I want us to make a toy robot for children of six and up. It's a little humanoid that travels about the floor with a stepping gait, swings its arms, turns on the spot, answers to a hand waved about 10 cm from its chest, and plays songs and lights its eyes. It comes with a handheld remote for our list of 22 commands, which has to work across a living room (5 m) from any side. Plan on 150,000 sets a year.

With its arms down it should stand no taller than 350 mm, and the robot, remote and lead together should stay under 900 g. On hard floors it should do 0.1 to 0.25 m/s, so that it looks alive but a child can still catch it at the table's edge. One charge must give an hour of play, and a recharge must take no more than two hours from an ordinary 5 V, 500 mA USB port with the USB-A to micro-B lead we already pack. The remote runs on AA cells. Each forearm has to take our existing launchers and shields: 40 g at most, on a 5 mm round peg. Children will pose the arms by force, and they'll grab a foot, so allow for 60 N upward on one toe or sideways on one foot. It must pass the toy standards (EN 71, ASTM F963, IEC 62115), including drops, small parts and battery access.

We have our own toy plant with a tool room, moulding, painting, printing and assembly lines. Our regular suppliers do castings, pressings, turned and headed steel, springs, rubber, textiles, electronics, motors and packaging.

---

**What the floor and the child ask for**

I estimate 532 g for the robot, and two accessories bring it to 612 g, or 6.0 N. That's a light load to drive. The hard cases come from the child: 60 N sideways at a sole, 159 mm below the hip, makes 9.5 N m there. The same 60 N under a toe tries to fold the ankle.

**Rolling that looks like walking**

A true biped has to hold its weight over one foot. With feet 80 mm apart, each hip needs 0.612 x 9.81 x 0.04 = 0.24 N m sideways, more than a 9 g servo gives, and several such joints would drain a small cell. One wheeled base under both feet is steady but can't step.

So each foot gets a driven rear wheel and a free front wheel, 60 mm apart, on a 94 mm track. Running one motor faster than the other, and changing them over at each step, pushes one foot ahead of the other; running them in opposite directions turns the robot, once the legs reach the ends of their stride and the smooth front wheels slide sideways. The soles clear the floor by 1.8 mm, so toe and heel touch down early in a tilt.

**Eighty-one to one inside a foot**

A size 130 motor lies across each foot. It turns at 9,500 rpm at its rated 0.0007 N m. Three 3:1 stages would give 0.44 m/s on a 24 mm wheel, which is too fast. Four give 81:1, 117 rpm and 0.15 m/s. A worm would be shorter, but it would lock when a child pushes the robot along.

At 70% efficiency the wheel gets 0.0007 x 81 x 0.7 = 0.040 N m, or 3.3 N at the tyre. Ramping to 0.2 m/s in 0.5 s needs 0.612 x 0.4 = 0.24 N plus drag. Each driven tyre carries about 1.5 N, so it slips before the motor stalls. The bridge chops the current at 0.15 V / 0.27 ohm = 0.56 A.

The gears are module 0.5. Three identical acetal clusters run on 1.5 mm steel spindles, with a nylon pinion on the motor. The case is acetal too, so that steel axles can run directly in it.

**Keeping the sole flat without a motor**

Each leg has hip, knee and ankle hinges, and two acetal links tie them to one freedom. The thigh link acts 12 mm from the hip and 16 mm from the knee, so the shin follows a quarter of the thigh's swing. The shin link acts 9 mm from the knee and 26 mm from the ankle, and takes that quarter out again at the foot. At 14 degrees of hip swing the sole stays within a fraction of a degree of level.

A 60 N push on the toe cap, 74 mm ahead of the ankle, pulls the shin link with 60 x 74 / 26 = 171 N. Its eyes have 12.1 mm² of net section, so they see 14 MPa against a yield of about 60.

Both thighs swing on one hardened steel shaft. At 9.5 N m a 4 mm shaft would see 1,520 MPa; 5 mm sees 780 MPa against a yield of 940. Its middle is 6 mm thick and is shut between shoulders in the pelvis. The sharp step there needs a radius, and a fatigue sum for repeated grabs.

**Arms that swing against the legs**

A crank pin on each thigh lifts a link in the torso. A see-saw rocker between the two links makes the legs swing equally and oppositely, which keeps the torso upright. The links also turn the shoulder levers: 12 mm of crank on 13.5 mm of lever gives about 12 degrees of arm swing each way. A light spring stops the rocker rattling.

**Joints meant to slip before they break**

The lever grips the shoulder's hub through a squeezed O-ring. A 50 g arm held level with its 40 g accessory needs about 0.05 N m. I expect the ring to slip at 0.2 to 0.3 N m. That puts up to 0.3 / 0.0135 = 22 N on an arm link, whose bending is yet to be worked out. The elbow needs about 0.02 N m and should hold at least 0.04; its ring and the wrist's are also O-rings. Elbow travel is 60 degrees and wrist travel 90 each way, both with moulded stops.

**Seeing a hand, hearing the remote**

Two infrared emitters flank a 38 kHz receiver in the chest, each in its own black tube, so the receiver sees only reflected light. An infrared remote would disturb it and needs a line of sight, so the remote is to use radio, which isn't in the model yet. Its 22 keys are one silicone mat with carbon pills over a gilded board.

**One hour from a small cell**

I put mean play at 1.3 W. A 3.7 V, 350 mAh pouch holds 1.3 Wh, which leaves no margin for age. So the pouch is 12 mm thick instead of 7 and holds 350 x 12 / 7 = 600 mAh, or 2.2 Wh; a hump in the battery door makes room for it. With a fifth lost to age and about a tenth left in it at 3.4 V, 1.6 Wh still gives 1.2 hours of mean play. It charges at 0.42 A, inside the port's 500 mA; 600 / 420 is 86 minutes, and the tapering end brings it to about 105. The power button works a latching switch that cuts drives and controller whatever the program does.

**Shells in halves**

At 150,000 sets a year, moulds pay for themselves. The shells are ABS, which is tough and bonds with solvent, with walls of 1.5 mm on the curved shells of legs and forearms and mostly 1.8 mm elsewhere. Limbs and pelvis part left from right; head and torso part front from rear. Screws enter from the hidden side. Ribs across the seams keep thin walls from slipping past each other. The visor is tinted polycarbonate. Shoulder shells, upper arms, knee guards and the eight joint caps are the same on both sides, which saves moulds.

Guards, plates and caps are solvent-bonded so that no small part pulls off. Both battery doors have captive screws.

Bought parts include motors, cells, speaker, switches, connectors, O-rings, clips and 53 screws.

**Leads through three hinges**

Two wires run from each motor through ankle, knee and hip, with slack at each. Holes of about 8 mm in thigh and pelvis let the plug through, so each motor can come with its lead already on. Four wires pass the neck; the arms have none. In the robot, no lead that carries a supply fits a motor's socket.

**Building it and opening it again**

Gearboxes come first, then feet, then legs on their outer halves, whose pins take the links. The shafts, arm links and rocker are shut in the pelvis, and the legs are pushed on and clipped. The torso's rear shell lies on its back with the main board in it; lower body, arms and head are laid in and plugged up, and the chest closes it with four screws. The cell has its own plug under the door and is changed with the torso shut.

**Check against the brief**

- Height: met, 310 mm against 350 with the arms down. A fist raised straight up reaches about 355 mm.
- Mass: met on an estimate of 677 g against 900.
- Speed: met by calculation when both motors run at full speed. At 3.0 V and 0.25 A, with 0.4 V lost in the bridge, a foot does about 0.12 m/s, so the program is to end play at 3.4 V, where it does 0.12 x 3.0 / 2.6 = 0.14; on a full cell it does at most 0.23. To be tested in the stepping gait: if one foot stopped while the other rolled, the body would move at 0.07 and miss the 0.1. So the program is to keep the slower foot rolling at 0.08, which carries the body at (0.14 + 0.08) / 2 = 0.11, but each step takes over twice as long. That gait has to be tried, with motors of unequal speed, before the gears are tooled.
- One hour of play: to be tested. I expect 1.2 hours of mean play from an aged cell, but constant driving will fall short: at 2 x 0.25 A and about 0.1 A for the electronics, it uses that cell up in about 43 minutes. If the buyer's hour means constant driving, which has to be asked, the cell needs 0.6 / (0.8 x 0.9) = 0.83 Ah and a faster charge.
- Two-hour charge: to be tested, about 105 minutes expected.
- 40 g on each forearm: the 5 mm socket is there; the ring friction is to be tested, new and worn, and so is posing by force.
- 60 N on a foot: to be tested. Shaft and shin link hold one push by calculation, but the bent thigh link and the ABS bearings of hip, knee and ankle are unproven, and their stresses must be calculated before tooling.
- Turning on the spot, hand at 10 cm and remote at 5 m: to be tested, the remote once its radio is drawn.
- Toy standards and drops: to be tested. Captive screws and bonded parts are in place.
- 22 commands, songs and eyes: to be tested. The remote has a key for each command, and speaker and eye lamps are drawn, but the controller's program isn't part of this design.
- AA cells: met, with rows 14.6 mm apart for cells of at most 14.5. Our lead: the micro-B socket is there, but the plug's grip has to be measured against the door's 11.2 x 7.6 mm opening.

I accept two weak spots. Moves are timed, with no encoders, so the robot won't hold an exact line. The low soles suit hard floors only. A third stays open: with both wheels held by hand the motor bridge loses about 1 W and comes near its thermal cut-out. Its heat has to be worked out for IEC 62115, and the 0.56 A limit lowered if need be.

design.py (build123d, millimetres) builds the pieces and their assembly, and ends with product, the parts list, where each made piece names the folder of its shop programs. Part 1 of 4:

FILE: design.py
"""Gesture toy robot, 310 high, with its remote control and charging lead.

Every moulding is drawn with its parting on XY and its show side toward +Z, as two forms: the outside, and the inside
that the mould's core takes away. Limbs and pelvis part across the robot (X to the rear, Y up, Z sideways); torso and
head part front to rear (X across, Y up, Z to the front or the rear).
"""

import cmath
import math
from functools import cache

from build123d import *


def paired(half):
    """A whole outline from its right half."""
    return half + [(-p[0], *p[1:]) for p in half[::-1] if p[0]]


# ---- Mouldings and screws
WALL, LIMB_WALL = 1.8, 1.5  # the second for the curved shells of legs and forearms
DRAFT = 1.5
BOSS_DRAFT = 0.6
SHUT_OFF = 3.5  # lean of a window's edge where core and cavity shut on each other
KISS = 0.3  # how far a core runs on past the piece's edge before it shuts on the cavity
CORNER, ROOT = 0.8, 0.4  # radii of inside corners: half the wall where walls meet, a quarter at the root of a boss or rib
SKIRT = 14  # how far the forms run on under the parting
PLAY = 0.2  # on the diameter of every moulded pivot
CLOSE_PLAY = 0.1  # on steel shafts
LEAD_IN = 0.4  # chamfer on spigots, journals, sockets and eyes
SEAM_RIB, SEAM_RIB_DEEP, SEAM_TAB, SEAM_PLAY, SEAM_STAGGER = 1.1, 2.2, 1.8, 0.12, 2.5  # ribs that interlock the walls along a seam
GLUE = 0.1  # round a glued peg
PEG = 3
PRESS = 0.045  # by how much a steel pin is larger than its seat
SCREW, SCREW_LONG, PILOT, CLEAR, BOSS, SPIGOT, WELL, TUBE = 2.6, 8, 2.1, 2.9, 5.6, 4.6, 5.4, 8.2
SMALL_SCREW, SMALL_LONG, SMALL_PILOT, SMALL_CLEAR, SMALL_BOSS = 2.3, 8, 1.8, 2.6, 4.6
DOOR_SCREW_LONG, DOOR_NECK, DOOR_NECK_LONG, DOOR_HOLE = 12, 1.8, 7, 2.2  # captive: its thread is cut through the door once, and its neck then slides in that hole
SOCKET = 1.2  # depth to which a boss enters the tube that it is screwed to
FLOOR = 1.6  # under a screw's head
LINK_THICK, LEG_LINK_THICK, EYE_WALL = 3, 4, 1.6
LINK_ROOM = LEG_LINK_THICK + 0.4
TAKE_UP = 0.07  # each eye of a leg link is set in by so much, as the robot's weight pulls out its play
OUTER, INNER = "outer", "inner"
FRONT, REAR = "front", "rear"

# ---- Pose
STRIDE = 11
HIP_SWING = 14
ARM_SET = {1: 0, -1: 15}
ELBOW_BEND = {1: 32, -1: 30}
ELBOW_RANGE = 60
WRIST_RANGE = 90

# ---- Legs: points are (y, z); rows are (z, front, rear, half width, front and rear chamfer along y, the same across)
LEG_X, THIGH_X, LINK_X = 40, 36, 38
HIP, KNEE, ANKLE = (4, 161), (0, 109), (16, 39)
LINK_TOP, LINK_FOOT = (16, 163), (16, 113)  # thigh link, pelvis to shin: 12 from the hip and 16 from the knee
THIGH_LINK = [LINK_TOP, (12.8, 153), (8.9, 140), (5.2, 128), (6.4, 121), LINK_FOOT]  # bent to pass inside the thigh
THIGH_LINK_WIDE, SHIN_LINK_WIDE = (7, 8.6, 10.6, 11.2, 10.6, 7), 7
CROSS_TOP, CROSS_FOOT = (-7, 103.5), (29, 63)  # shin link, thigh to foot: 9 from the knee and 26 from the ankle; all four wheels stay on the floor
CRANK = (-8, 161)
THIGH_WIRES, PLUG_WAY = (1, 151.5), 8  # the motor's lead passes thigh and pelvis with its plug on
THIGH_GATE = (HIP[0], 173, 0)  # on the parting above the hip, clear of the way for the link
THIGH_SCREW = (-10.5, 132)
SHAFT, LINK_SHAFT, SHAFT_STEP, SHAFT_SHOULDER = 5, 5, 1, 15.6  # both shafts are thicker by the step between the walls of the pelvis
HIP_SHAFT_LONG, LINK_SHAFT_LONG, HIP_SEAT, HIP_FLOAT = 92, 84, 7.4, 0.2
HIP_TUBE, HIP_PAD = SHAFT + 3.6, SHAFT + 5  # each thigh's bearing on the hip shaft, and its thrust pad
CLIP_GROOVE, CLIP_D, CLIP_THICK, CLIP_PLAY, CLIP_WAY, CLIP_SLIDE = 4, 9, 0.7, 0.05, 245, 7  # E-clip DIN 6799, and how it is pushed on
PIN_POINT, PIN_EASE, SHAFT_POINT = 0.3, 0.25, 0.7
CRANK_PIN, CRANK_PIN_LONG, CRANK_HEAD, CRANK_HEAD_HIGH, CRANK_BOSS, CRANK_MOUTH, CRANK_GRIP = 3, 22, 5, 1, 4, 17, 5
SHAFT_GRIP = 2.8  # length of the pelvis's seats
PIVOT, CAP_PEG = 7, 4  # knee and ankle journals
THIGH_ROWS = {
    OUTER: [(95, -27, 13, 19, 11, 4, 7, 4), (116, -28, 12, 19, 10, 4, 7, 4), (128, -30.5, 14.5, 18, 8, 4, 6, 4), (140, -31, 18, 16.5, 7, 4, 5, 4), (150, -29, 20.5, 14.3, 6, 4, 4, 4),
            (160, -25, 21, 11.8, 5, 4, 3.5, 3.5), (168, -18, 19, 9, 4, 3.5, 3, 3), (175, -8, 15, 6.5, 3, 3, 2, 2)],
    INNER: [(95, -27, 13, 14, 12, 4, 7, 4), (116, -28, 12, 15.5, 12, 4, 8, 4), (128, -30.5, 14.5, 20, 15, 7, 11, 6), (140, -31, 18, 23, 18, 10, 11, 8), (150, -29, 20.5, 18.3, 11, 6, 5, 4),
            (160, -25, 21, 17.5, 7, 3, 4, 2.5), (168, -18, 19, 15.5, 6, 3, 5, 2.5), (175, -8, 15, 12, 4, 3, 4, 3)]}
THIGH_SIDE = [(-36, 124), (-11, 98.4, 4.6), (5, 98.4, 7), (11, 106, 6), (10, 120), (26, 124), (26, 170), (12, 173), (-2, 173, 20), (-36, 162)]
KNUCKLE, KNUCKLE_STEP = 11.7, [(-45, 90), (25, 90), (25, 122.5), (-6, 123), (-45, 119)]
THIGH_PLATE = [(-24, 133, 1.5), (-11, 135), (-4, 128, 1.5), (1, 128, 1.5), (3, 138), (10, 149, 6), (13.5, 162, 3), (5, 167.3, 3), (-8, 161), (-22, 149, 3)]
THIGH_PLATE_CREST = [(-20, 139), (-4, 141), (6, 154), (3, 157), (-9, 152), (-18, 147)]
THIGH_PLATE_PEGS, THIGH_PLATE_DIMPLE = [(-3, 135), (-8, 156)], (7.5, 160.5)
THIGH_SEAM = [((-15, 120), 180), ((-15, 149), 180), ((3, 165), 90)]  # a point inside and the way to the wall
SHIN_ROWS = [(22, -19, 45, 26, 12, 7, 9, 8), (40, -19, 45, 26, 12, 7, 9, 8), (46, -18.5, 42, 24, 11, 7, 8, 8), (52, -14, 38.5, 21.7, 9, 7, 6, 7), (59, -10.5, 37.5, 20.8, 8, 7, 6, 7),
             (69, -12, 37.5, 23.2, 11, 10, 8, 8), (79, -16, 37.5, 27.3, 19, 13, 11, 10), (87, -20, 35.5, 28, 26, 14, 12, 11), (95, -21, 31, 22.5, 20, 10, 8, 6),
             (103, -21, 24, 18.6, 7, 4, 3, 3), (110, -21, 22, 18.4, 5, 3, 3, 2.5), (122, -21, 21.5, 18.4, 5, 3, 3, 2.5)]
SHIN_HEM = [(-25, 47), (-7, 40), (3, 33), (8, 26, 6), (24, 26, 6), (29, 33), (38, 40), (50, 43.5)]
SHIN_BRIM = [(50, 119), (11, 119, 2), (9, 115), (4, 119.5, 5), (-9, 118.5, 8), (-11.5, 103), (-17, 95), (-25, 94)]
SHIN_PAD_ROWS = [(50, -15, 6, 10.5, 3, 3, 3, 3), (58, -17.5, 6, 10, 3, 3, 3, 3), (68, -17.5, 6, 8.7, 3, 3, 3, 3), (76, -13, 6, 7.5, 3, 3, 2.5, 2.5)]
SHIN_CALF = [(13, 90), (26, 79), (33, 87), (21, 100), (16, 98)]
SHIN_CUFF = [(-27, 43), (-9, 35), (-3, 45), (-20, 52.5)]
SHIN_YOKE = paired([(10, 105), (12, 108), (12, 123)])  # behind the knee, seen from the rear
SHIN_SCREW = (3, 62)
SHIN_SEAM = [((0, 79.5), 180), ((25, 74), 0), ((20, 93), 0)]
SHIN_CORE_DRAFT = 4.5  # core and cavity shut on the inner flank where the hem is open
KNEE_CHEEK, ANKLE_CHEEK = 18, 26.4
SHIN_GATE = (ANKLE[0], SHIN_HEM[3][1] + (ANKLE_CHEEK - LIMB_WALL) * math.tan(math.radians(DRAFT)), ANKLE_CHEEK - LIMB_WALL)  # in the hem, under the ankle
CAP, CAP_HIGH = 25, 4
GUARD_ROWS = [(83, -9, 9, 23, 2, 2, 3, 3), (88, -18.5, 18.5, 28, 9, 9, 5, 5), (96, -23.5, 23.5, 36, 13, 13, 11, 11), (104, -23.5, 23.5, 40.5, 13, 13, 12, 12),
              (113, -23.5, 23.5, 41.5, 13, 13, 11, 11), (126, -22.3, 22.3, 39, 11, 11, 9, 9)]  # (z, left, right, how far forward of the knee, chamfers)
GUARD_FRONT = [(-6, 84.5, 6), (6, 84.5, 6), (19, 89, 8), (26, 98), (26, 111), (19, 113), (10.5, 124, 2), (-10.5, 124, 2), (-19, 113), (-26, 111), (-26, 98), (-19, 89, 8)]
GUARD_BACK = [(36, 130), (33, 118), (27, 111.5), (13.5, 110.5), (12, 103), (8, 98), (19, 96), (22.5, 92), (21.5, 80)]  # its rear edge: (forward, z)
GUARD_VENT = [(9.5, 91), (12, 89.5), (18, 94.5), (16, 97)]
GUARD_TONGUE, GUARD_TONGUE_END, GUARD_TONGUE_WALL = (-6, 6, 86.6, 92.4), 15, 1.4  # a hollow tenon in a socket of the shin
FOOT_ROWS = [(0, -52.5, 51.5, 30, 23, 12, 16, 10), (6, -54.6, 53.4, 31.4, 24, 13, 17, 11), (12, -56, 54.5, 32, 25, 13, 18, 12), (20, -56, 53.5, 30.6, 24, 13, 17, 12), (28, -54, 48, 28.2, 22, 10, 15, 10),
             (36, -49.5, 41, 25, 19, 7, 12, 7), (42, -43, 38, 21.5, 15, 6, 10, 6), (48, -32, 36, 15.5, 10, 5, 7, 5)]
SOLE, TOE = 1.8, -54  # toe and heel touch down before the robot can tip
FOOT_SIDE = [(TOE, SOLE), (60, SOLE), (60, 38), (39, 36.5), (30, 33), (4, 33), (-8, 36.5), (-21, 40), (-21.8, 46.5), (TOE, 45)]
INSTEP = [(-47.5, 37), (-24, 37), (-23, 48), (-38, 47, 8)]
FOOT_FLANK = [(-27, 22), (-13, 11), (32, 11), (19, 21), (3, 22), (-6, 31), (-20, 35)]
HEEL_PLATE = [(40, 14), (55.6, 14), (55, 21, 4), (46, 33), (38, 33)]
HEEL_ARCH, TOE_ARCH = paired([(24, -2), (23, 19, 12), (11, 31, 12)]), paired([(24.5, 12.5), (22, 24, 10), (11, 33, 10)])  # seen from the rear and the front
TOWER, TOWER_HALF = [(-6, 25), (36.4, 25), (36.4, 46.6, 2), (2, 46.6, 6)], 15
HORN, HORN_HALF = [(17, 40), (36.2, 40), (33.4, 67.8, 4.6), (24.4, 67.8, 4.6)], 9.8  # it stands up in the shin and carries the shin link
FOOT_SEAM = [((5, 10), -90), ((-33, 35), 90)]
CHEEK_ROOM = [(-12, 50), (-12, 38.5), (1, 30.5), (6.5, 23.5, 6), (25.5, 23.5, 6), (31, 30.5), (43, 37.5), (43, 50)]
FOOT_SCREWS = [(-46.5, 19), (47.5, 14)]
TOE_CAP = [(-11, 3.5), (11, 3.5), (11, 18), (6, 25), (-6, 25), (-11, 18)]
TOE_PEGS = (8.5, 19)

# ---- Wheel drive: levels are measured outward from the middle of the foot
WHEEL, WHEEL_WIDE, WHEEL_AT, RIM, WHEEL_WEB = 24, 12, 1, 20, 1.8
DRIVE_AXLE, IDLE_AXLE = (31, WHEEL / 2), (-29, WHEEL / 2)
AXLE, AXLE_JOURNAL, AXLE_SEAT, AXLE_LONG, AXLE_HEAD, AXLE_HEAD_HIGH = 2, 2.5, 3, 35, 4.4, 0.8  # stepped: gear, bearing in the lid, wheel
MODULE, PINION_TEETH, GEAR_TEETH, SHIFT, BACKLASH = 0.5, 10, 30, 0.25, 0.04
CENTRES = MODULE * (PINION_TEETH + GEAR_TEETH) / 2 + 0.05
TRAIN_WAYS = (140, 195, 150, 185)  # from the axle to each next spindle, and last to the motor
GEAR_WIDE, CLUSTER_LONG, GEAR_STEP, FIRST_GEAR = 2.2, 5.1, 2.6, -8.6
SPINDLE, SPINDLE_LONG = 1.5, 14
CASE_WALL, CASE_LID, CASE_DEEP = 1.5, -7.3, 14
CASE_SIDE = [(-35, 6, 4), (21, 6), (24.5, 2, 4), (41, 2, 8), (41, 20, 8), (24, 31, 6), (-25, 31, 6), (-35, 17, 5)]
CASE_SCREWS = [(-21.5, 25), (15, 26.6)]
CASE_MOUNTS, CASE_PINS, CASE_PIN, CASE_RIBS = [(-19, 12), (12, 12)], [(-10, 8.8), (22.5, 26.5)], 2, (-14, 16)
MOTOR_D, MOTOR_FLATS, MOTOR_BODY, MOTOR_CAP, MOTOR_TABS, MOTOR_SHAFT, MOTOR_SHAFT_LONG, MOTOR_BOSS, MOTOR_BOSS_HIGH = 20.1, 15.1, 25, 5, 3, 2, 9, 6.1, 1.6  # size 130
MOTOR_REAR_BOSS, MOTOR_REAR_SHAFT = 2.3, 3.6
MOTOR_STOPS, MOTOR_FLOAT = [(-5.6, -5.2), (5.6, -5.2)], 0.5  # on the end cap, clear of the rear boss and of the shaft's end
MOTOR_RPM, MOTOR_RATED, MOTOR_IDLE_AMPS, MOTOR_PER_AMP, TRAIN_YIELD = 9500, 0.0007, 0.15, 0.0021, 0.7  # at rated torque; N m; A; N m an A
SENSE_VOLTS, SENSE_OHMS = 0.15, 0.27  # each bridge chops its motor's current at their quotient, 0.56 A

# ---- Pelvis, rocker and arm links
PELVIS_ROWS = [(143, -10, 12, 9, 3, 3, 3, 3), (149, -22, 21, 13.4, 5, 4, 5, 3.5), (155.4, -27, 25.5, 17.3, 6, 4, 6, 3), (165, -28, 28.5, 17.5, 6, 4, 6, 3), (177, -28, 29.5, 21, 5, 6, 5, 5)]
WAIST, BADGE_SEAT, PELVIS_HALF = 175.5, -26.3, 17.5
PELVIS_SIDE = [(BADGE_SEAT, 145), (35, 145), (35, WAIST - 0.2), (BADGE_SEAT, WAIST - 0.2)]
PELVIS_NECK, PELVIS_NECK_TOP, PELVIS_PEG = 17, 200.5, 183
PELVIS_SCREWS = [(-17, 160), (9.5, 171)]
HIP_ROOT = 0.6  # radius at the root of the hip shaft's boss
PELVIS_BACK = paired([(9, 142), (14, 156), (14, 169), (16, 172), (16, 178)])  # seen from the rear
BADGE = paired([(4.3, 153), (7.2, 161.5), (4.8, 170)])
BADGE_PEGS = (157.5, 165.5)
ARM_LINK_X, ARM_LINK_EYE, FORK_PRONG = 13.2, 3.3, 2.8
ROCKER_Z, BALL, ROCKER_TAIL, ROCKER_PIN, ROCKER_PIN_LONG, ROCKER_HUB, ROCKER_HUB_LONG = 196, 6, 8, 3, 30, 6.4, 13.6
BALL_ROOT, BALL_END = -50, 30  # latitudes between which each ball is round: its flat end swings clear of the wall of the pelvis
ROCKER_BEAM, ROCKER_NECK, ROCKER_GUIDE, LINK_FENCE = 8.4, 4.6, 9.6, (28.8, 30.2, 238, 248)
SPRING_OUTER, SPRING_WIRE, SPRING_COILS, SPRING_FREE = 5, 0.5, 12, 13.5  # the free length is taken inside the hooks
SPRING_EYE, SPRING_LUG, SPRING_LUG_THICK, SPRING_ANCHOR = 1.4, 3.6, 1.6, 170  # each hook goes through a closed eye
WASHER, WASHER_THICK = 14, 0.8

# ---- Torso: points are (x, z); rows are (z, half width, depth, chamfer across, chamfer in depth)
TORSO_WIDE = [(173, 36.8), (190, 34.3), (198, 32.6), (207, 38.5), (216, 44), (226, 47.2), (238, 48), (248, 47), (255, 45.2), (261, 42), (266, 36)]
TORSO_DEEP = {FRONT: [(26.5, 19, 13), (29.3, 18, 14), (30.7, 18, 16), (32.5, 23, 18), (34.6, 27, 20), (38, 28, 20), (39, 28, 19), (34.5, 25, 15), (27, 21, 10), (18.5, 17, 7), (10, 14, 4)],
              REAR: [(25, 12, 10), (25, 12, 11), (25, 12, 12), (25.5, 13, 13), (26.3, 15, 13), (26.6, 16, 10), (26.6, 15, 8), (26.6, 15, 8), (26, 15, 8), (23, 14, 8), (17, 12, 6)]}
SHOULDER, SHOULDER_TILT, SHOULDER_WALL = (44.4, 244), 7, 3
COLLAR = 261.3
TORSO_TOP = [(28, 264.6, 14), (16, COLLAR)]
TORSO_SCREWS = [(s * x, z) for s in (-1, 1) for x, z in ((30, 258.2), (27, 183))]
BELT = paired([(45, 171), (45, 192), (30, 192), (24, 188), (12, 187), (9.5, 190), (9.5, 199.5), (5, 201.5)])
BACK_BELT = paired([(0, 182.5), (6, 182), (12, 177.8), (22, 177), (23, 171), (45, 171), (45, 192), (30, 192), (19, 187.5), (16, 187.5), (16, 200.5)])
RIBS = [[(12, 202), (20, 201), (28, 208), (23, 212.5)], [(12, 190.5), (23, 191), (27, 198), (12, 199)], [(26, 214), (31, 210), (38, 218), (35, 220), (30, 220.5)]]
CHEST_PLATE = paired([(6.5, 218), (6.5, 211), (10, 206, 1), (21.5, 214.5), (26, 223), (33, 222, 3), (40.5, 226, 4), (42.5, 238), (40, 256, 2), (28, 255.5), (21.5, 258, 1), (18, 254)])
BREAST = paired([(0, 229), (12, 228.6), (26, 224.5), (30, 225), (39, 231), (41, 238), (38.7, 254), (27, 253.6), (22, 256), (19.5, 251.5), (18, 249), (10, 243.6)])
BREAST_DIMPLE = [(25.5, 239, 3), (35.5, 237, 3), (37, 243, 3), (31, 250, 3), (25, 249, 2)]
BEZEL = paired([(6.7, 218), (6.7, 211.8), (11.6, 218), (11, 227.2)])
COLLAR_FLAP = [(8.5, 255.4), (17.4, 255.4), (20.9, 259.4), (28, 257), (33, 257.3), (30, 266), (8.5, 266)]
CHEST_PEGS = [(s * x, z) for s in (-1, 1) for x, z in ((21, 232), (13, 249))]
TORSO_SEAM = [((0, z), way) for z in (200, 222) for way in (0, 180)]
SENSOR_Z, SENSOR_PITCH, SENSOR_TUBE, SENSOR_SEAT, SENSOR_FACE, LAMP_SEAT = 238, 10, 7.4, 35.6, 42, 32.6
POWER_Z, POWER_D, POWER_SEAT, POWER_FACE = 218, 16, 30.8, 40.5
STANDBY_Z, STANDBY, STANDBY_SEAT, STANDBY_FACE = 193, (12.5, 8.5), 27.8, 33
BOARD, SWITCH_HIGH, SWITCH_TRAVEL = 1.6, 5, 0.25
LATCH, LATCH_HIGH, LATCH_STEM, LATCH_OUT, LATCH_TRAVEL, LATCH_ROWS = 7, 7.2, 3, 12, 2.5, 5  # latching push switch 7 x 7
RECEIVER, RECEIVER_LENS, RECEIVER_LEGS = (-2.5, 2.5, -4.5, 2.4, 2.8), 4, -6  # Minicast case about its lens, and the row of its bent legs
BUTTON_FLANGE, BUTTON_FLOAT = 1.2, 0.4  # the float keeps a button off its switch at all tolerances
CHEST_BOARD, CHEST_BOARD_AT, CHEST_BOARD_SCREWS = (-17, 17, 187.5, 244), 21, [(13, 228), (-12.5, 201), (12.5, 201)]
MAIN_BOARD, MAIN_BOARD_AT, MAIN_BOARD_SCREWS = (-26, 26, 213, 254.5), 22.8, [(s * x, z) for s in (-1, 1) for x, z in ((19, 250.3), (14, 217.6))]  # on the rear wall
BOARD_BOSS_OUT = 3.6  # its bosses stand so far out under the door
PH_PITCH, PH_DEEP, PH_FLOOR, PH_HIGH, PH_MATED, PH_GRIP = 2, 5, 1.7, 6.6, 8.6, 0.04  # JST PH, top entry
SOCKETS = {"left motor": (2, (5, 223.5), 0), "right motor": (2, (-5, 223.5), 0), "head": (4, (-2, 251), 0), "chest": (7, (22.4, 237), 90)}  # ways, place and turn on the face of the main board
PACK_SEAT, PACK_TOP, PACK_SCREW, PACK_SLIDE = 27.3, 257.2, (0, 209), 2.4
PACK = paired([(19, 203, 2), (29, 221, 6), (30, 246.5), (25.3, 252.5), (24.8, PACK_TOP)])
PACK_ROWS = [(201, 21, 6, 3, 2.5), (213, 27, 9.6, 4, 3), (222, 31, 10.3, 5, 3.5), (236, 32, 10.5, 5, 3.5), (250, 32, 10.3, 5, 3.5), (261, 30, 8.5, 5, 3)]
PACK_RIDGE, SPOILER, SPOILER_OUT = (-28.5, 28.5, 232, 241), (-24.4, 24.4, 249.8, 256.6), 29
PACK_VENT = [(9.5, 205.8), (16.6, 205.4), (20.5, 212), (16.5, 209.2), (9.5, 209.2)]
CELL, CELL_AT, CELL_BOARD = (31.5, 20, 12), (2, 234.5), 3.5  # 122030 pouch with its protection board, and how high the middle of that board lies
CELL_PAD, CELL_PAD_FITTED = (22, 14, 2.4), 1.6  # foam that keeps the pouch against the door
PACK_HUMP, PACK_HUMP_OUT = paired([(16.4, 222, 3), (16.4, 251.5)]), CELL_PAD_FITTED + CELL[2] + 0.1 + WALL  # over the pouch; it runs up into the spoiler, so that the door can slide
CELL_PLUG = (0, 217.8)  # its socket is on the back of the main board and comes out under the door, so that the cell is changed with the torso shut
CHARGE_AT, CHARGE_SOCKET = (-20.5, 225), (3.2, 8, 12.5)  # upright USB micro-B receptacle, on the back of the main board
CHARGE_LIP = MAIN_BOARD_AT + CHARGE_SOCKET[2]

# ---- Head
HEAD_Y, HEAD_LOW, HEAD_HIGH = -5, 262.3, 303.5
HEAD_WIDE = [(261, 10), (265, 17), (270, 22.3), (276, 24), (284, 23.6), (291, 22.4), (297, 19), (304.5, 11.6)]
HEAD_DEEP = {FRONT: (18, 21, 22, 23, 23.5, 22, 19, 14), REAR: (14, 18, 21.5, 22.5, 23.5, 23.3, 21, 15.5)}
NECK, NECK_DEEP, NECK_FLANGE, CHIN, CHIN_LOW = 11, {FRONT: 6, REAR: 14}, 2.4, 6.5, 256.5
VISOR = paired([(3.5, 268.5, 4), (9, 271.5), (16.3, 280.5, 4), (17.2, 287.3), (4, 286.8), (0, 285)])
BROW = paired([(0, 286.8), (2.8, 288), (9.3, 297), (9.6, 301)])
JAW = [(5, 263.2), (10, 263.2), (19, 268.5), (22.8, 276.5), (19.5, 277.5), (11, 268.8), (5, 266.3)]
TEMPLE = [(7.6, 289.4), (18.4, 289.4), (15.4, 296), (11.6, 298)]
NAPE = paired([(15, 269.5), (16.5, 273), (12, 278, 4)])
GRILLE_Z, GRILLE_PITCH, GRILLE_HOLE = 289.5, 4, 2.2
GRILLE_PANEL = paired([(5.5, 282.5), (9.5, 289.5), (5.5, 296.5)])
HEAD_SCREWS = [(-17, 291.5), (17, 291.5)]
HEAD_SEAM = [((0, 273), 0), ((0, 273), 180)]
EAR_Z, EAR_D, EAR_SEAT, EAR_HIGH = 284, 12, 24.3, 3.6
CREST_ROWS = [(-25, 9.6, 7.5, 2.5, 2), (-18, 10, 10.2, 3, 2.6), (-7, 10, 11, 3, 2.8), (4, 10, 9.4, 3, 2.6), (15, 9.6, 4, 2.5, 1.6)]
CREST_SEAT, CREST_PLAN, CREST_PEGS = 299.3, (-12, 12, -22.5, 13), (-5, 5)
EYES, EYE_Z, EYE_BOARD, EYE_BOARD_AT, EYE_BOARD_SCREWS = 7.5, 282, (-12, 12, 276, 296), 10.6, [(-6, 292.5), (6, 292.5)]
SPEAKER_D, SPEAKER_HIGH, SPEAKER_Z, SPEAKER_SEAT = 28, 5, 282.5, 12.5

# ---- Arms: the shoulder's frame has X to the rear, Y up and Z outward along its axis; the forearm's has its origin in the elbow
ARMOUR_SEAM, ARMOUR_R, ARMOUR_FACE_R, ARMOUR_CROWN = 9.5, 21.3, 17.5, 25
ARMOUR_GAP = 0.3
ARMOUR_SCREWS = [(-12, 0), (12, 0)]
ARMOUR_MOUTH = [(-14.4, -30), (14.4, -30), (14.4, -8, 4), (8, -4, 5), (-8, -4, 5), (-14.4, -8, 4)]
HUB, STUB, HUB_CORNER, CLUTCH_DEEP = 14, 12, 0.7, 2.1
LEVER_THICK, LEVER_ARM, LEVER_TIP, LEVER_PIN, LEVER_PIN_LONG = 5, 13.5, 3.4, 4, 5
LEVER_AT = -SHOULDER_WALL - 0.3
ELBOW, ARM_SPREAD = (-37.9, 21.1), 11  # down and outward from the shoulder's face
UPPER_ARM_HALF, UPPER_ARM_R, UPPER_ARM_FACE = 7.5, 8, [(-3, 25), (8, 18.5)]  # its outer face (y, z) falls away under the armour
MOUNT_THICK, MOUNT_NIP = 3, 0.15  # the halves of the shoulder stay so far apart that their screws clamp the upper arm
UPPER_ARM = paired([(UPPER_ARM_R, -UPPER_ARM_R, UPPER_ARM_R), (UPPER_ARM_R, 17), (13.6, 22.5, 3), (13.6, 26.5, 3), (7, 32.4, 4), (7, 49.5, 2)])  # its tongue runs on inside the shoulder
UPPER_ARM_CORE = paired([(*p[:2], r) for p, r in zip([(UPPER_ARM_R, 4.4), *UPPER_ARM[1:6]], (3.2, 1, 3.2, 3.2, 4, 3.2))])  # cored out from the elbow's boss up, with round corners
MOUNT = paired([(11, 27), (17, 33, 3), (17, 44.8, 4), (6, 45.6)])  # an ear for each screw of the shoulder
ARMOUR_RIB = (5.4, 6.8, 7.5, 22)  # the tongue lies between these, which take a sideways pull on the arm
FOREARM_ROWS = [(-42, -15.3, 14.3, 14.3, 4.5, 4.5, 4.5, 4.5), (-32, -16, 15, 15, 5, 5, 5, 5), (-20, -18, 17, 17.3, 6, 6, 6, 6), (-8, -18, 19, 19, 7, 7, 7, 7), (3, -17, 19, 17.7, 6, 6, 6, 6), (13, -13, 17, 13.5, 4, 4, 4, 4)]
FOREARM_SIDE = [(-25, -41), (25, -41), (25, 0), (14, 10.3, 3), (-6, 10.3, 6), (-15, 3.5, 6), (-25, -14)]
FOREARM_PAD, FOREARM_PLATE = [(-19.6, -19), (-14, -19), (-14, 0), (-17.6, 0), (-19.6, -6)], [(-8, -31), (7, -31), (10, -12), (6, 1), (-5, 1), (-9.5, -12)]
CUFF, WRIST, CUFF_TOP = (-17.5, 16.5), -48, -39.5
FOREARM_SCREW, TOOL_SOCKET, TOOL_PEG = (0, -31), (0, -16), 5  # the socket takes the peg of a launcher or shield
FOREARM_SEAM = [((0, -26), 180), ((0, -26), 0), ((0, -4), 0)]
RING_BORE, RING_CORD, RING_SQUEEZE = 8, 1.5, 0.3
WRIST_PEG, WRIST_BEARING, WRIST_FLANGE, WRIST_LUG = 10, 4.6, 13, 4.4
FIST_END, FIST_HALF, FINGERS = -71.5, {OUTER: 14.5, INNER: 11.5}, (-6.7, -0.7, 5.3)
FIST_SCREW, FIST_SEAM = (4, -58.5), [((-3.7, -62), -90)]

# ---- Remote control: points are (x, y) on its face
REMOTE = paired([(18.5, -28), (28, -37.5, 1.5), (47, -35, 3), (62.5, -23, 2), (62.5, 20, 2), (40.5, 39.5, 2)])
REMOTE_TOP, REMOTE_BOTTOM, REMOTE_WING, REMOTE_JOINT = 8, 18, 46, 6
REMOTE_SCREWS = [(s * x, y) for s in (-1, 1) for x, y in ((53, 13), (41, -29))]
REMOTE_SEAM = [((s * x, y), 90 + s * (way - 90)) for s in (-1, 1) for x, y, way in ((50, -5, 0), (44, 24, 48), (50, -23, -52))]
SIDE_KEYS = [[(1.3, 29.7), (9.2, 29.7), (9.2, 34.3), (1.3, 34.3)], [(11.5, 29.7), (18.3, 29.7), (19.2, 32), (18.3, 34.3), (11.5, 34.3)],
             [(7.7, 14.5), (18.5, 14.5), (18.5, 16.3), (14.8, 19.8), (7.7, 19.8)], [(2.2, 3.6), (6.4, -1.3), (15.3, -1.3), (13.7, 7.9), (6.2, 7.9)],
             [(3, -12.7), (7, -15.9), (18.8, -15.9), (16.7, -6.7), (6.6, -6.7), (3, -10.3)], [(24.6, 16.6), (36.8, 14.4), (35.8, 20.1), (30.7, 22)],
             [(25.2, 7.7), (37.8, 5.6), (36.8, 12.1), (24.1, 14.3)], [(26.5, -1.4), (39, -3.6), (38.2, 3.2), (25.7, 5.3)],
             [(27.6, -10), (40, -12.2), (39.2, -5.9), (26.7, -3.7)], [(28.4, -15.3), (36.3, -19.9), (41.8, -20.7), (41, -14.7), (28, -12.4)]]
MIDDLE_KEYS = [[(-5.2, 14.5), (5.2, 14.5), (5.2, 19.8), (-5.2, 19.8)], [(0, -9.6), (5.4, -4.1), (0, 1.4), (-5.4, -4.1)]]
KEY_BANK = [(22, 17.5), (26, -17), (35.5, -23), (44, -23), (38, 21.5), (30.5, 24.5)]
KEY_PROUD, KEY_PLAY = 2.2, 0.25
MAT, MAT_ROOM, KEY_TRAVEL, KEY_VENT = 0.8, 1.1, 0.9, 0.25  # the room lies between the mat and the top shell
KEY_WEB, KEY_RISE, KEY_LEAN = 0.55, 1.4, 30  # each key stands on a sloping web of 40 Shore A that buckles at about 2 N
KEYPAD = paired([(44.5, -23), (44.5, 23), (23, 36)])
KEYPAD_PEGS = [(-22, 24), (21.5, -5)]
KEYPAD_STUDS = [(s * x, y) for s in (-1, 1) for x, y in ((41, 16), (42.4, -8), (12, 25), (20, 5), (11, -20))]  # the top presses the mat on the board by these
BOARD_POSTS = [(s * x, y) for s in (-1, 1) for x, y in ((38, 14), (38, -15), (12, 29), (12, -4))]
BAY, BAY_FLOOR, AA_ROWS, AA_D, AA_LONG = (-29, 29, -15.8, 13.8), 1.5, (-8.3, 6.3), 14.3, 50.3  # two AA cells, IEC LR6
DOOR, DOOR_SCREW, DOOR_SLIDE = (-31, 31, -25.8, 15.3), (0, -21.5), 2.4
DOOR_CUP, DOOR_CUP_DEEP = 7.8, 2.4  # the screw's head lies under the back
CONTACT_THICK, CONTACT_HIGH, CONTACT_PIP, CONTACT_TAG, CONTACT_LIP = 1, 13, 1, 3, 1.2
BAY_SOCKET = (38.5, -1)  # on the back of the remote board

# ---- Wires and their holes in the boards
WIRE, WIRE_HOLE, LEAD_PITCH, MOUNT_HOLE, KEYPAD_HOLE = 1, 0.8, 2.54, 2.7, 2.7  # 26 AWG
CHEST_WIRES = [((3 - n) * PH_PITCH, 207) for n in range(7)]
RIBBON, RIBBON_AT = [(14, 241, 170), (2, 244, 175), (-10, 244, 195), (-17, 237.5, 270), (-10, 231, 350), (1, 230.5, 345), (6.5, 225, 270), (1.5, 218.5, 240), (0, 214, 270)], -11  # (x, z, heading) of its slack, and its y
EYE_WIRES, LAMP_WIRES = [(1.25, 278.5), (-1.25, 278.5)], [(-1.25, 25), (1.25, 25)]

REMOTE_PLACE, REMOTE_TURN, REMOTE_TILT, REMOTE_HEEL = (-33.5, -92.65), 15, 55, (36.63, 15)
USB_A_PLACE, USB_A_TURN, USB_A_LEAN, USB_MICRO_PLACE, USB_MICRO_TURN = (159, -110), -30, 20, (121, -128), -21
LEAD_COILS = [(139, -103, 72), (116, -102, 95), (88, -103, 107), (64, -106, 98), (48, -110, 77), (46, -116, 44), (54, -121, 13), (73, -122, 2), (100, -116, 10), (122, -113, 11), (142, -112, 19),
              (144, -113, 47), (127, -112, 77), (92, -111, 96), (64, -112, 77), (52, -110, 38), (59, -110, 10), (77, -111, 8), (98, -99, 9), (110, -81, 12), (99, -68, 15), (71, -66, 16),
              (40, -69, 15), (22, -70, 8), (18, -82, 2), (34, -93, 2), (60, -101, 2)]
LEAD_D, USB_A, USB_A_GRIP, USB_MICRO, USB_MICRO_GRIP = 3.5, (12, 4.5, 12), (15, 7.5, 26), (6.85, 1.8, 6.5), (10.6, 7, 26)


# ======== Forms that all mouldings are built from ========


def moved_in(points, by):
    """The corners of an anticlockwise polygon whose sides are each moved inward by their own distance."""
    lines = []
    for a, b, d in zip(points, points[1:] + points[:1], by):
        way = (b - a) / abs(b - a)
        lines.append((a + 1j * way * d, way))
    return [p + u * ((q - p) * v.conjugate()).imag / (u * v.conjugate()).imag for (p, u), (q, v) in zip(lines[-1:] + lines, lines)]


def rim(outline, less, z):
    """A closed wire at height z, less inside an outline of (x, y) or (x, y, corner radius)."""
    points = [complex(*p[:2]) for p in outline]
    if sum((a.conjugate() * b).imag for a, b in zip(points, points[1:] + points[:1])) < 0:
        return rim(outline[::-1], less, z)
    points, corners, edges = moved_in(points, [less] * len(points)), [], []
    at = lambda p: (p.real, p.imag, z)
    for k, (p, given) in enumerate(zip(points, outline)):
        come, go = p - points[k - 1], points[(k + 1) % len(points)] - p
        turn = cmath.phase(go / come)
        radius = max(given[2] - less * math.copysign(1, turn), 0.3) if len(given) > 2 else 0
        back = min(radius * math.tan(abs(turn) / 2), 0.48 * abs(come), 0.48 * abs(go))
        a, b = p - come / abs(come) * back, p + go / abs(go) * back
        corners.append((a, (a + b) / 2 + (p - (a + b) / 2) * math.cos(turn / 2) / (1 + math.cos(turn / 2)), b))
    for (a, middle, b), following in zip(corners, corners[1:] + corners[:1]):
        if a != b:
            edges.append(Edge.make_three_point_arc(at(a), at(middle), at(b)))
        edges.append(Edge.make_line(at(b), at(following[0])))
    return Wire(edges)


def slab(outline, top=70, base=2 - SKIRT, less=0, draft=DRAFT, at=0, bevel=(0, 0)):
    """A drafted prism that has its outline at height at. A negative draft widens it upward; bevel is (inward, down)."""
    lean = lambda z: less + (z - at) * math.tan(math.radians(draft))
    levels = [(lean(base), base), (lean(top - bevel[1]), top - bevel[1])] + [(lean(top) + bevel[0], top)] * (bevel[1] > 0)
    return Solid.make_loft([rim(outline, d, z) for d, z in levels], ruled=True)


def pocket(outline, top, base=2 - SKIRT, less=0, draft=DRAFT, at=0):
    """A slab of the mould's steel with round corners and a round edge at its narrow end, so that it leaves no notch."""
    with BuildPart() as steel:
        add(slab([(*p[:2], max([*p[2:], less + CORNER + 0.6])) for p in outline], top, base, less, draft, at))
        fillet(steel.faces().sort_by(Axis.Z)[-1 if draft > 0 else 0].edges(), CORNER)
    return steel.part


def rooted(form, roof_level, radius=CORNER):
    """A tube, post or rib that hangs from a flat roof, with a fillet round its root."""
    box = form.bounding_box()
    with BuildPart() as hung:
        add(form)
        add(slab(oblong(box.min.X - 2, box.max.X + 2, box.min.Y - 2, box.max.Y + 2), box.max.Z + 1, roof_level, draft=0))
        fillet(hung.edges(Select.NEW), radius)
    return hung.part


def within(edges, **ranges):
    """The edges whose middles lie within ranges of X, Y and Z."""
    return [e for e in edges if all(low < getattr(e @ 0.5, axis) < high for axis, (low, high) in ranges.items())]


def close_to(value, by=0.3):
    """The range about a value."""
    return value - by, value + by


def over(value):
    """The range above a value."""
    return value, math.inf


def oblong(x0, x1, y0, y1, radius=0):
    return [(x, y, radius) if radius else (x, y) for x, y in ((x0, y0), (x1, y0), (x1, y1), (x0, y1))]


def both_sides(outline):
    return [outline, [(-p[0], *p[1:]) for p in outline]]


def post(place, d, start, end, draft=BOSS_DRAFT):
    """A round post or hole along Z, d across at start, that narrows toward end. A negative draft widens it."""
    plane = Plane((*place, start), x_dir=(1, 0, 0), z_dir=(0, 0, end - start))
    high = abs(end - start)
    return Solid.make_cone(d / 2, d / 2 - high * math.tan(math.radians(draft)), high, plane) if draft else Solid.make_cylinder(d / 2, high, plane)


def revolved(profile, place=(0, 0)):
    """A body of revolution about Z, from (radius, z)."""
    points = [(0, 0, profile[0][1]), *((r, 0, z) for r, z in profile), (0, 0, profile[-1][1])]
    return Pos(*place) * Solid.revolve(Face(Wire.make_polygon(points)), 360, Axis.Z)


def peg(place, d, start, end, draft=BOSS_DRAFT):
    """A post with a lead-in at its end."""
    tip = d / 2 - abs(end - start) * math.tan(math.radians(draft))
    return revolved([(d / 2, start), (tip, end - math.copysign(LEAD_IN, end - start)), (tip - LEAD_IN, end)], place)


def funnel(place, d, mouth, way=1, lead=LEAD_IN):
    """The lead-in of a hole that runs from its mouth along way."""
    return post(place, d + 2 * lead + 0.4, mouth - way * 0.2, mouth + way * (lead + 0.2), 45)


def seat(start, way, d, long):
    """A round seat that lies in the parting."""
    return Solid.make_cylinder(d / 2, long, Plane((*start, 0), x_dir=(0, 0, -1), z_dir=(*way, 0)))


def turned(point, centre, angle):
    p = complex(*centre) + (complex(*point) - complex(*centre)) * cmath.rect(1, math.radians(angle))
    return p.real, p.imag


def arc_slot(centre, point, angles, wide, base, top, draft=0):
    """The room that a pin at point needs to swing about centre."""
    with BuildPart() as slot:
        with BuildSketch(Plane.XY.offset(base)):
            SlotArc(Edge.make_three_point_arc(*(turned(point, centre, a) for a in (angles[0], sum(angles) / 2, angles[1]))), wide)
        extrude(amount=top - base, taper=draft)
    return slot.part


def row_at(rows, y):
    """The row at y, on curves that pass through the given rows and never overshoot them."""
    rates = [[(v - u) / (b[0] - a[0]) for u, v in zip(a, b)] for a, b in zip(rows, rows[1:])]
    slopes = [rates[0], *([2 * p * q / (p + q) if p * q > 0 else 0 for p, q in zip(a, b)] for a, b in zip(rates, rates[1:])), rates[-1]]
    k = sum(r[0] <= y for r in rows[1:-1])
    h = rows[k + 1][0] - rows[k][0]
    t = (y - rows[k][0]) / h
    return [(1 + 2 * t) * (1 - t) ** 2 * a + t * (1 - t) ** 2 * h * p + t * t * (3 - 2 * t) * b + t * t * (t - 1) * h * q for a, b, p, q in zip(rows[k], rows[k + 1], slopes[k], slopes[k + 1])]


def facets(rows, y, draft):
    """The six corners of a half section: foot, flank, chamfer, crown, chamfer, flank, foot."""
    before, (_, x0, x1, high, c0, c1, e0, e1), after = (row_at(rows, y + d) for d in (-1, 0, 1))
    lean0, lean1 = (math.tan(math.radians(draft)) * math.hypot(1, (after[i] - before[i]) / 2) for i in (1, 2))
    return [complex(x1 + lean1 * SKIRT, -SKIRT), complex(x1 - lean1 * (high - e1), high - e1), complex(x1 - lean1 * (high - e1) - c1, high),
            complex(x0 + lean0 * (high - e0) + c0, high), complex(x0 + lean0 * (high - e0), high - e0), complex(x0 - lean0 * SKIRT, -SKIRT)]


def hull(rows, less=0, crisp=(3, 3, 3), draft=3):
    """A smooth half body along Y, less inside the rows (y, x0, x1, height, chamfers along x at x0 and x1, chamfers down at x0 and x1).
    crisp: how flat its flanks, chamfers and crown are, from 1 (round) up."""
    low, high, net = rows[0][0], rows[-1][0], []
    count = round((high - low) / 2)
    for y in (low + (high - low) * k / count for k in range(count + 1)):
        before, shape, after = (facets(rows, y + d, draft) for d in (-2, 0, 2))
        drifts = [(after[n] + after[n + 1] - before[n] - before[n + 1]) / 8 * abs(shape[n + 1] - shape[n]) / (shape[n + 1] - shape[n]) for n in range(5)]
        corners = moved_in(shape, [less * math.hypot(1, drift.imag) for drift in drifts] + [0])
        under = lambda foot, knee: knee + (foot - knee) * min(2 * max(knee.imag, 0.5) / (knee.imag + SKIRT), 0.9)
        corners, line = [under(corners[0], corners[1]), *corners[1:5], under(corners[5], corners[4]), corners[5]], [corners[0]]
        for a, b, n in zip(corners, corners[1:], (*crisp, *crisp[1::-1], 1)):
            line += [a + (b - a) * m / n for m in range(n)]
        line.append(corners[-1])
        for _ in range(2):  # round the corners off
            line = [line[0], *(a + (b - a) * t for a, b in zip(line, line[1:]) for t in (0.25, 0.75)), line[-1]]
        net.append([(p.real, y, p.imag) for p in line])
    skin = Face.make_surface_from_array_of_points(net, 0.15, min_deg=3)
    ends, feet = skin.edges().sort_by(Axis.Y)[::3], skin.edges().sort_by(Axis.Y)[1:3]
    bases = [Edge.make_line(end @ 0, end @ 1) for end in ends]
    return Solid(Shell([skin, *(Face(Wire(edges)) for edges in (*zip(ends, bases), [*feet, *bases]))])).fix()


def centred(rows):
    """Rows (y, half width, height, chamfer along x, chamfer down) of a body that is the same left and right."""
    return [(y, -half, half, high, c, c, e, e) for y, half, high, c, e in rows]


def below(level=0):
    """All that lies under a flat parting."""
    return Solid.make_box(600, 800, 80, Plane((-300, -300, level - 80)))


def below_profile(points, along=Axis.X):
    """All that lies under a stepped parting, given as (y, z) and drawn out along X, or as (x, z) along Y."""
    line = [(-400, points[0][1]), *points, (500, points[-1][1]), (500, -80), (-400, -80)]
    corners = [(-300, a, z) if along == Axis.X else (a, -300, z) for a, z in line]
    return Solid.extrude(Face(Wire.make_polygon(corners)), along.direction * 800)


def roof(form, place):
    """The height of a form's upper face."""
    return max(p.Z for p, _ in form.find_intersection_points(Axis((*place, -50), (0, 0, 1))))


def panels(skin, outlines, at=15, base=1):
    """What stands of a skin within outlines."""
    return [s for o in outlines for s in (skin & slab(o, at + 28, base, at=at, draft=2)).solids()]


def end_panel(skin, outline, way):
    """What stands of a limb's skin within an outline that is seen from its rear (way 1) or its front (-1)."""
    return (skin & Rot(0, 90 * way, 0) * slab(outline, 70, 5, draft=0)).solids()


def sunk(skin, outlines, at):
    """What lies over a skin within outlines: it is cut from a larger one to leave recesses."""
    return [s for o in outlines for s in (slab(o, at + 20, at - 14, draft=-3, at=at) - skin).solids()]


def seam_ribs(room, spots, half):
    """Ribs on the wall whose ends stand past the parting, just inside the other half's wall.
    Those of the two halves lie side by side, so that neither wall can slip past the other."""
    ribs = []
    for start, way in spots:
        ray = Vector(1, 0).rotate(Axis.Z, way)
        start = Vector(*start, 0.2) + ray.cross(Vector(0, 0, SEAM_STAGGER if half in (OUTER, FRONT) else -SEAM_STAGGER))
        hit, normal = min((h for h in room.find_intersection_points(Axis(start, ray)) if (h[0] - start).dot(ray) > 0), key=lambda h: (h[0] - start).length)
        wall = Plane((hit.X, hit.Y, 0), x_dir=(normal.X, normal.Y, 0), z_dir=(0, 0, 1))
        plan = lambda out, less=0: oblong(less - SEAM_RIB_DEEP, out, less - SEAM_RIB / 2, SEAM_RIB / 2 - less)
        ribs += [wall * slab(plan(0.7), 45, 0, draft=-0.5), wall * Solid.make_loft([rim(plan(-SEAM_PLAY - LEAD_IN, 0.04), 0, -SEAM_TAB), rim(plan(-SEAM_PLAY), 0, 0)], ruled=True)]
    return ribs


def boss_posts(place, level=0, gap=0, short=0):
    """A screw boss that ends at level, with the spigot that passes a link of thickness gap and enters the other half."""
    return [post(place, BOSS + (gap > 0), level, 60, -BOSS_DRAFT), peg(place, SPIGOT + 0.06, level + 1, level - gap - SOCKET + short, 0.55)]


def press_seat(place, d, mouth, grip):
    """A straight seat that grips a steel pin, with the drafted way behind it."""
    return [post(place, d - PRESS, mouth - grip, mouth + 6, 0), post(place, d + 0.05, mouth - grip, -1, -BOSS_DRAFT)]


def shaft_seat(place, d):
    """In the pelvis: a drafted way in, a straight seat that grips the shaft's thick middle, a shoulder, and a clear hole for its running end."""
    r, start = (d + SHAFT_STEP) / 2, SHAFT_SHOULDER - SHAFT_GRIP
    return revolved([(r + 0.35, 0), (r + 0.08, start - LEAD_IN), (r - PRESS / 2, start), (r - PRESS / 2, SHAFT_SHOULDER), (d / 2 + 0.15, SHAFT_SHOULDER + 0.1), (d / 2 + 0.05, PELVIS_HALF + 3)], place)


def door_screw_way(place, face, slide):
    """Under a door that slides down by slide: a slot in which the undone screw's thread rides along, and the pilot hole."""
    x, y, r, floor = *place, CLEAR / 2 + 0.1, face + FLOOR - DOOR_NECK_LONG - 0.1
    return [slab(oblong(x - r, x + r, y - r - slide, y + r, r - 0.1), face + 1, floor, draft=-1, at=floor), post(place, PILOT, floor + 1, face + FLOOR - DOOR_SCREW_LONG - 0.8, 0.5)]


def door_screw_boss(place, face, slide):
    x, y, r, floor = *place, CLEAR / 2 + 1.7, face + FLOOR - DOOR_NECK_LONG - 1.6
    return [slab(oblong(x - r, x + r, y - r - slide, y + r, r - 0.2), face + 9, floor, draft=-1, at=floor), post(place, BOSS - 0.2, face + FLOOR - DOOR_SCREW_LONG - 2, floor + 1, -BOSS_DRAFT)]


def web(place, way, level=0, wide=5, long=9):
    """Ties a boss to the wall next to it, so that no thin blade of steel is left between them."""
    return slab([turned((place[0] + x, place[1] + y), place, way) for x, y in oblong(0.5, long, -wide / 2, wide / 2)], 60, level + 0.6, draft=-BOSS_DRAFT, at=level)


def boss_hole(room, place, level=0, gap=0):
    tip = level - gap - SOCKET
    return post(place, PILOT + 0.1, tip - 1, min(roof(room, place) - 0.6, tip + 21), 0.55)


def small_hole(room, place, level):
    return post(place, SMALL_PILOT + 0.1, level - 1, min(roof(room, place) - 0.6, level + 16), 0.5)


def well(place, level=0):
    """The recess for a screw's head, in a tube that ends at level."""
    return post(place, WELL, level + SOCKET + FLOOR, 60, -BOSS_DRAFT)


def well_tube(place, level=0):
    return post(place, TUBE, level, 60, -BOSS_DRAFT)


def well_holes(place, level=0):
    return [post(place, SPIGOT + PLAY + 0.1, level - 1, level + SOCKET), funnel(place, SPIGOT + PLAY + 0.1, level), post(place, CLEAR, level, level + SOCKET + FLOOR + 0.5, 0)]


@cache
def moulding(forms, *which):
    """A moulded piece: its outside less its inside."""
    outside, inside = forms(*which)
    with BuildPart() as piece:
        add(outside)
        add(inside, mode=Mode.SUBTRACT)
    return piece.part


def other_hand(part):
    with BuildPart() as piece:
        add(part)
        mirror(about=Plane.XY, mode=Mode.REPLACE)
    return piece.part


# ======== Legs ========


@cache
def thigh_skin(half, less=0):
    return hull(THIGH_ROWS[half], less)

@cache
def thigh_forms(half):
    link = LINK_X - THIGH_X
    cheek = KNUCKLE if half == INNER else THIGH_ROWS[OUTER][0][3]
    through = lambda core: core & thigh_skin(half)  # the core of a straight hole shuts on the cavity with its end, not with its side
    r = CLIP_D / 2 + 0.3
    clip_room = [(*turned((HIP[0] + x, HIP[1] + y), HIP, CLIP_WAY), r - 0.3) for x, y in oblong(-r, r + CLIP_SLIDE, -r, r)]  # under the thigh plate
    with BuildPart() as outside:
        add(thigh_skin(half))
        add(slab(THIGH_SIDE, 30), mode=Mode.INTERSECT)
        if half == INNER:
            add(slab(KNUCKLE_STEP, 30, KNUCKLE, draft=-8, at=KNUCKLE), mode=Mode.SUBTRACT)
            add(post(HIP, HIP_PAD, 13, 18.1, 5))  # thrust pad against the pelvis
            add([well(THIGH_SCREW), well(CROSS_TOP, LINK_ROOM / 2 - link), funnel(HIP, SHAFT + PLAY, 18.1, -1)], mode=Mode.SUBTRACT)
        else:
            add(slab(clip_room, 30, HIP_SEAT, draft=-2, at=HIP_SEAT), mode=Mode.SUBTRACT)
    with BuildPart() as room:
        add(thigh_skin(half, LIMB_WALL))
        add(slab(THIGH_SIDE, 30, less=WALL), mode=Mode.INTERSECT)
        if half == INNER:
            add(slab(KNUCKLE_STEP, 30, KNUCKLE - WALL, -WALL, -8, KNUCKLE), mode=Mode.SUBTRACT)
    with BuildPart() as inside:
        add(room.part)
        add(below())
        slot = link + LINK_ROOM / 2 + 0.3 if half == OUTER else 2
        add([slab(oblong(11, 30, 157, 180), slot, draft=5), slab(oblong(4, 20, 107, 127.5), slot, draft=5), slab([(-20, 90), (6, 90), (6, 102), (-10.5, 105.5), (-20, 96)], slot, draft=5)])  # ways for the links and the wires
        add([post(KNEE, PIVOT + 3, cheek - 3.6, 40, -BOSS_DRAFT), *seam_ribs(room.part, THIGH_SEAM, half)], mode=Mode.SUBTRACT)
        if half == OUTER:
            add([post(HIP, HIP_TUBE, 0.1, 40, -BOSS_DRAFT), slab(clip_room, 40, HIP_SEAT - 1.6, -1.4, -2, HIP_SEAT - 1.6), *boss_posts(THIGH_SCREW), *boss_posts(CROSS_TOP, link + LINK_ROOM / 2, LINK_ROOM),
                 web(CROSS_TOP, 235, link + LINK_ROOM / 2, 6.2, 6)], mode=Mode.SUBTRACT)
            add([web(THIGH_SCREW, way, link + LINK_ROOM, 1, long) for way, long in ((0, 27), (180, 21), (-90, 14))], mode=Mode.SUBTRACT)  # this boss takes the hip's stop from the inner half
            add(web(HIP, 26, 0, 1.4, math.dist(HIP, LINK_TOP) - LINK_SHAFT / 2 - EYE_WALL - 1.6), mode=Mode.SUBTRACT)  # keeps the link's eye in the way of its shaft as the leg goes on
            add([boss_hole(room.part, THIGH_SCREW), boss_hole(room.part, CROSS_TOP, link + LINK_ROOM / 2, LINK_ROOM), funnel(HIP, SHAFT + PLAY, 0.1), *(through(post(p, PEG + GLUE, 0, 25, 0)) for p in THIGH_PLATE_PEGS)])
        else:
            add([post(HIP, HIP_TUBE, 0.1, 40, -BOSS_DRAFT), post(CRANK, 6.6, CRANK_BOSS, 40, -BOSS_DRAFT), well_tube(THIGH_SCREW), well_tube(CROSS_TOP, LINK_ROOM / 2 - link), web(CROSS_TOP, 225, 1.6, 7.6, 7)], mode=Mode.SUBTRACT)
            add([*well_holes(THIGH_SCREW), *well_holes(CROSS_TOP, LINK_ROOM / 2 - link)])
            add([through(core) for core in (*press_seat(CRANK, CRANK_PIN, CRANK_MOUTH, CRANK_GRIP), post(THIGH_WIRES, PLUG_WAY + 0.4, 0, 25, BOSS_DRAFT),
                                            arc_slot(HIP, LINK_TOP, (-HIP_SWING - 2, HIP_SWING + 2), LINK_SHAFT + 1.1, -1, 25, 1))])
        add([post(HIP, SHAFT + CLOSE_PLAY, 19 if half == INNER else HIP_SEAT + 1, -1, -0.55), post(KNEE, PIVOT + PLAY, cheek + 1, 0, -BOSS_DRAFT)])
    return outside.part, inside.part


def make_left_thigh_outer():
    return moulding(thigh_forms, OUTER)


def make_left_thigh_inner():
    return other_hand(moulding(thigh_forms, INNER))


def make_right_thigh_outer():
    return other_hand(moulding(thigh_forms, OUTER))


def make_right_thigh_inner():
    return moulding(thigh_forms, INNER)


@cache
def thigh_plate_forms():
    with BuildPart() as outside:
        add(thigh_skin(OUTER, -3))
        add(slab(THIGH_PLATE, 30, 0, draft=4, at=15), mode=Mode.INTERSECT)
        add(slab(THIGH_PLATE_CREST, 22.3, 10, draft=5, at=18, bevel=(1.8, 2)))
        add(post(THIGH_PLATE_DIMPLE, 2.4, roof(thigh_skin(OUTER, -3), THIGH_PLATE_DIMPLE) - 1.1, 25, -10), mode=Mode.SUBTRACT)
    with BuildPart() as inside:
        add(Pos(0, 0, GLUE) * thigh_skin(OUTER))
        add(below(1))
        add(slab(THIGH_PLATE_CREST, 19.8, 10, less=1.9, draft=5, at=18))
        add([post(p, PEG, roof(thigh_skin(OUTER), p) - 3, 30, 0) for p in THIGH_PLATE_PEGS], mode=Mode.SUBTRACT)
    return outside.part, inside.part


def make_left_thigh_plate():
    return moulding(thigh_plate_forms)


def make_right_thigh_plate():
    return other_hand(moulding(thigh_plate_forms))


@cache
def shin_forms(half):
    link = (LINK_X - LEG_X) * (1 if half == OUTER else -1) + LINK_ROOM / 2
    _, wide, low, high = GUARD_TONGUE
    socket, raised = oblong(-27, 0.2 - GUARD_TONGUE_END, low, high), hull(SHIN_ROWS, -0.8)
    knuckle = THIGH_X + THIGH_ROWS[OUTER][0][3] - LEG_X if half == OUTER else LEG_X - THIGH_X + KNUCKLE
    with BuildPart() as outside:
        add(hull(SHIN_ROWS))
        add(hull(SHIN_PAD_ROWS) & slab(oblong(-30, -4, 53.5, 74), 30))
        add([*panels(raised, [SHIN_CALF], 22), *panels(raised, [SHIN_CUFF], 22, -SKIRT + 4), *end_panel(raised, SHIN_YOKE, 1)])
        add(post(ANKLE, CAP + 0.6, ANKLE_CHEEK, 20, -8))
        add(slab(SHIN_HEM + SHIN_BRIM, 35), mode=Mode.INTERSECT)
        add(post(KNEE, CAP + 0.8, KNEE_CHEEK, 30, -10), mode=Mode.SUBTRACT)
        if half == INNER:
            add([well(SHIN_SCREW), well(LINK_FOOT, link)], mode=Mode.SUBTRACT)
    with BuildPart() as room:
        add(hull(SHIN_ROWS, LIMB_WALL, draft=SHIN_CORE_DRAFT))
        add(hull(SHIN_PAD_ROWS, WALL) & slab(oblong(-30, -4, 54 + WALL, 74 - WALL), 30))
        add(post(ANKLE, CAP - 3, ANKLE_CHEEK - WALL - 0.2, 18, -8))
        add(post(KNEE, CAP + 3.6, KNEE_CHEEK - WALL, 30, -10), mode=Mode.SUBTRACT)
        add(slab(SHIN_HEM + SHIN_BRIM, 35, less=-KISS, draft=SHUT_OFF, at=ANKLE_CHEEK), mode=Mode.INTERSECT)  # the core ends just past hem and brim
    with BuildPart() as inside:
        add(room.part)
        add(below())
        add(slab(oblong(14, 30, 110.5, 125), link + 0.4 if half == INNER else 2, draft=5))  # the thigh link shows here
        add(slab(oblong(-26, 1.6 - GUARD_TONGUE_END, low - 1.6, high + 1.6), 20, 0, draft=-BOSS_DRAFT), mode=Mode.SUBTRACT)
        add(slab(socket, wide + GLUE, -1, -GLUE / 2, 1, wide))  # the knee guard's socket, cored out up to the wall
        add([slab(socket, 20, 1, 0.2, 1, wide) & room.part, slab(oblong(-28, -17.6, low, high), wide + GLUE, -1, -GLUE, SHUT_OFF, wide)])
        add([post(KNEE, PIVOT + 3, knuckle + 0.2, 40, -2), peg(KNEE, PIVOT + 0.04, knuckle + 0.7, knuckle - 3.4), post(ANKLE, PIVOT + 2.6, TOWER_HALF + 0.2, 40, -BOSS_DRAFT),
             peg(ANKLE, PIVOT + 0.04, TOWER_HALF + 0.7, TOWER_HALF - 3.4), *seam_ribs(room.part, SHIN_SEAM, half)], mode=Mode.SUBTRACT)
        if half == OUTER:
            add([*boss_posts(SHIN_SCREW), *boss_posts(LINK_FOOT, link, LINK_ROOM), web(LINK_FOOT, 0, 1.6)], mode=Mode.SUBTRACT)
            add([boss_hole(room.part, SHIN_SCREW), boss_hole(room.part, LINK_FOOT, link, LINK_ROOM)])
        else:
            add([well_tube(SHIN_SCREW), well_tube(LINK_FOOT, link), web(LINK_FOOT, 0, link + 0.2, 6.6)], mode=Mode.SUBTRACT)
            add([*well_holes(SHIN_SCREW), *well_holes(LINK_FOOT, link)])
        add([post(p, CAP_PEG + 0.05, cheek + 1, 5, -0.55) for p, cheek in ((KNEE, KNEE_CHEEK), (ANKLE, ANKLE_CHEEK))])
    return outside.part, inside.part


def make_left_shin_outer():
    return moulding(shin_forms, OUTER)


def make_left_shin_inner():
    return other_hand(moulding(shin_forms, INNER))


def make_right_shin_outer():
    return other_hand(moulding(shin_forms, OUTER))


def make_right_shin_inner():
    return moulding(shin_forms, INNER)


@cache
def make_joint_cap():
    """The disc over each knee and ankle pivot."""
    r = CAP / 2
    with BuildPart() as cap:
        with BuildSketch(Plane.XZ):
            Polygon((0, -5), (CAP_PEG / 2 - 0.4, -5), (CAP_PEG / 2, -4.6), (CAP_PEG / 2, 1.4), (r - 2.2, 1.4), (r - 1.9, 0), (r, 0), (r - 0.2, 2), (r - 2, CAP_HIGH), (r - 3.6, CAP_HIGH),
                    (r - 4.4, 3), (5.6, 3), (4.6, CAP_HIGH), (1.4, CAP_HIGH), (1, 2.6), (0, 2.6), align=None)
        revolve(axis=Axis.Z)
    return cap.part
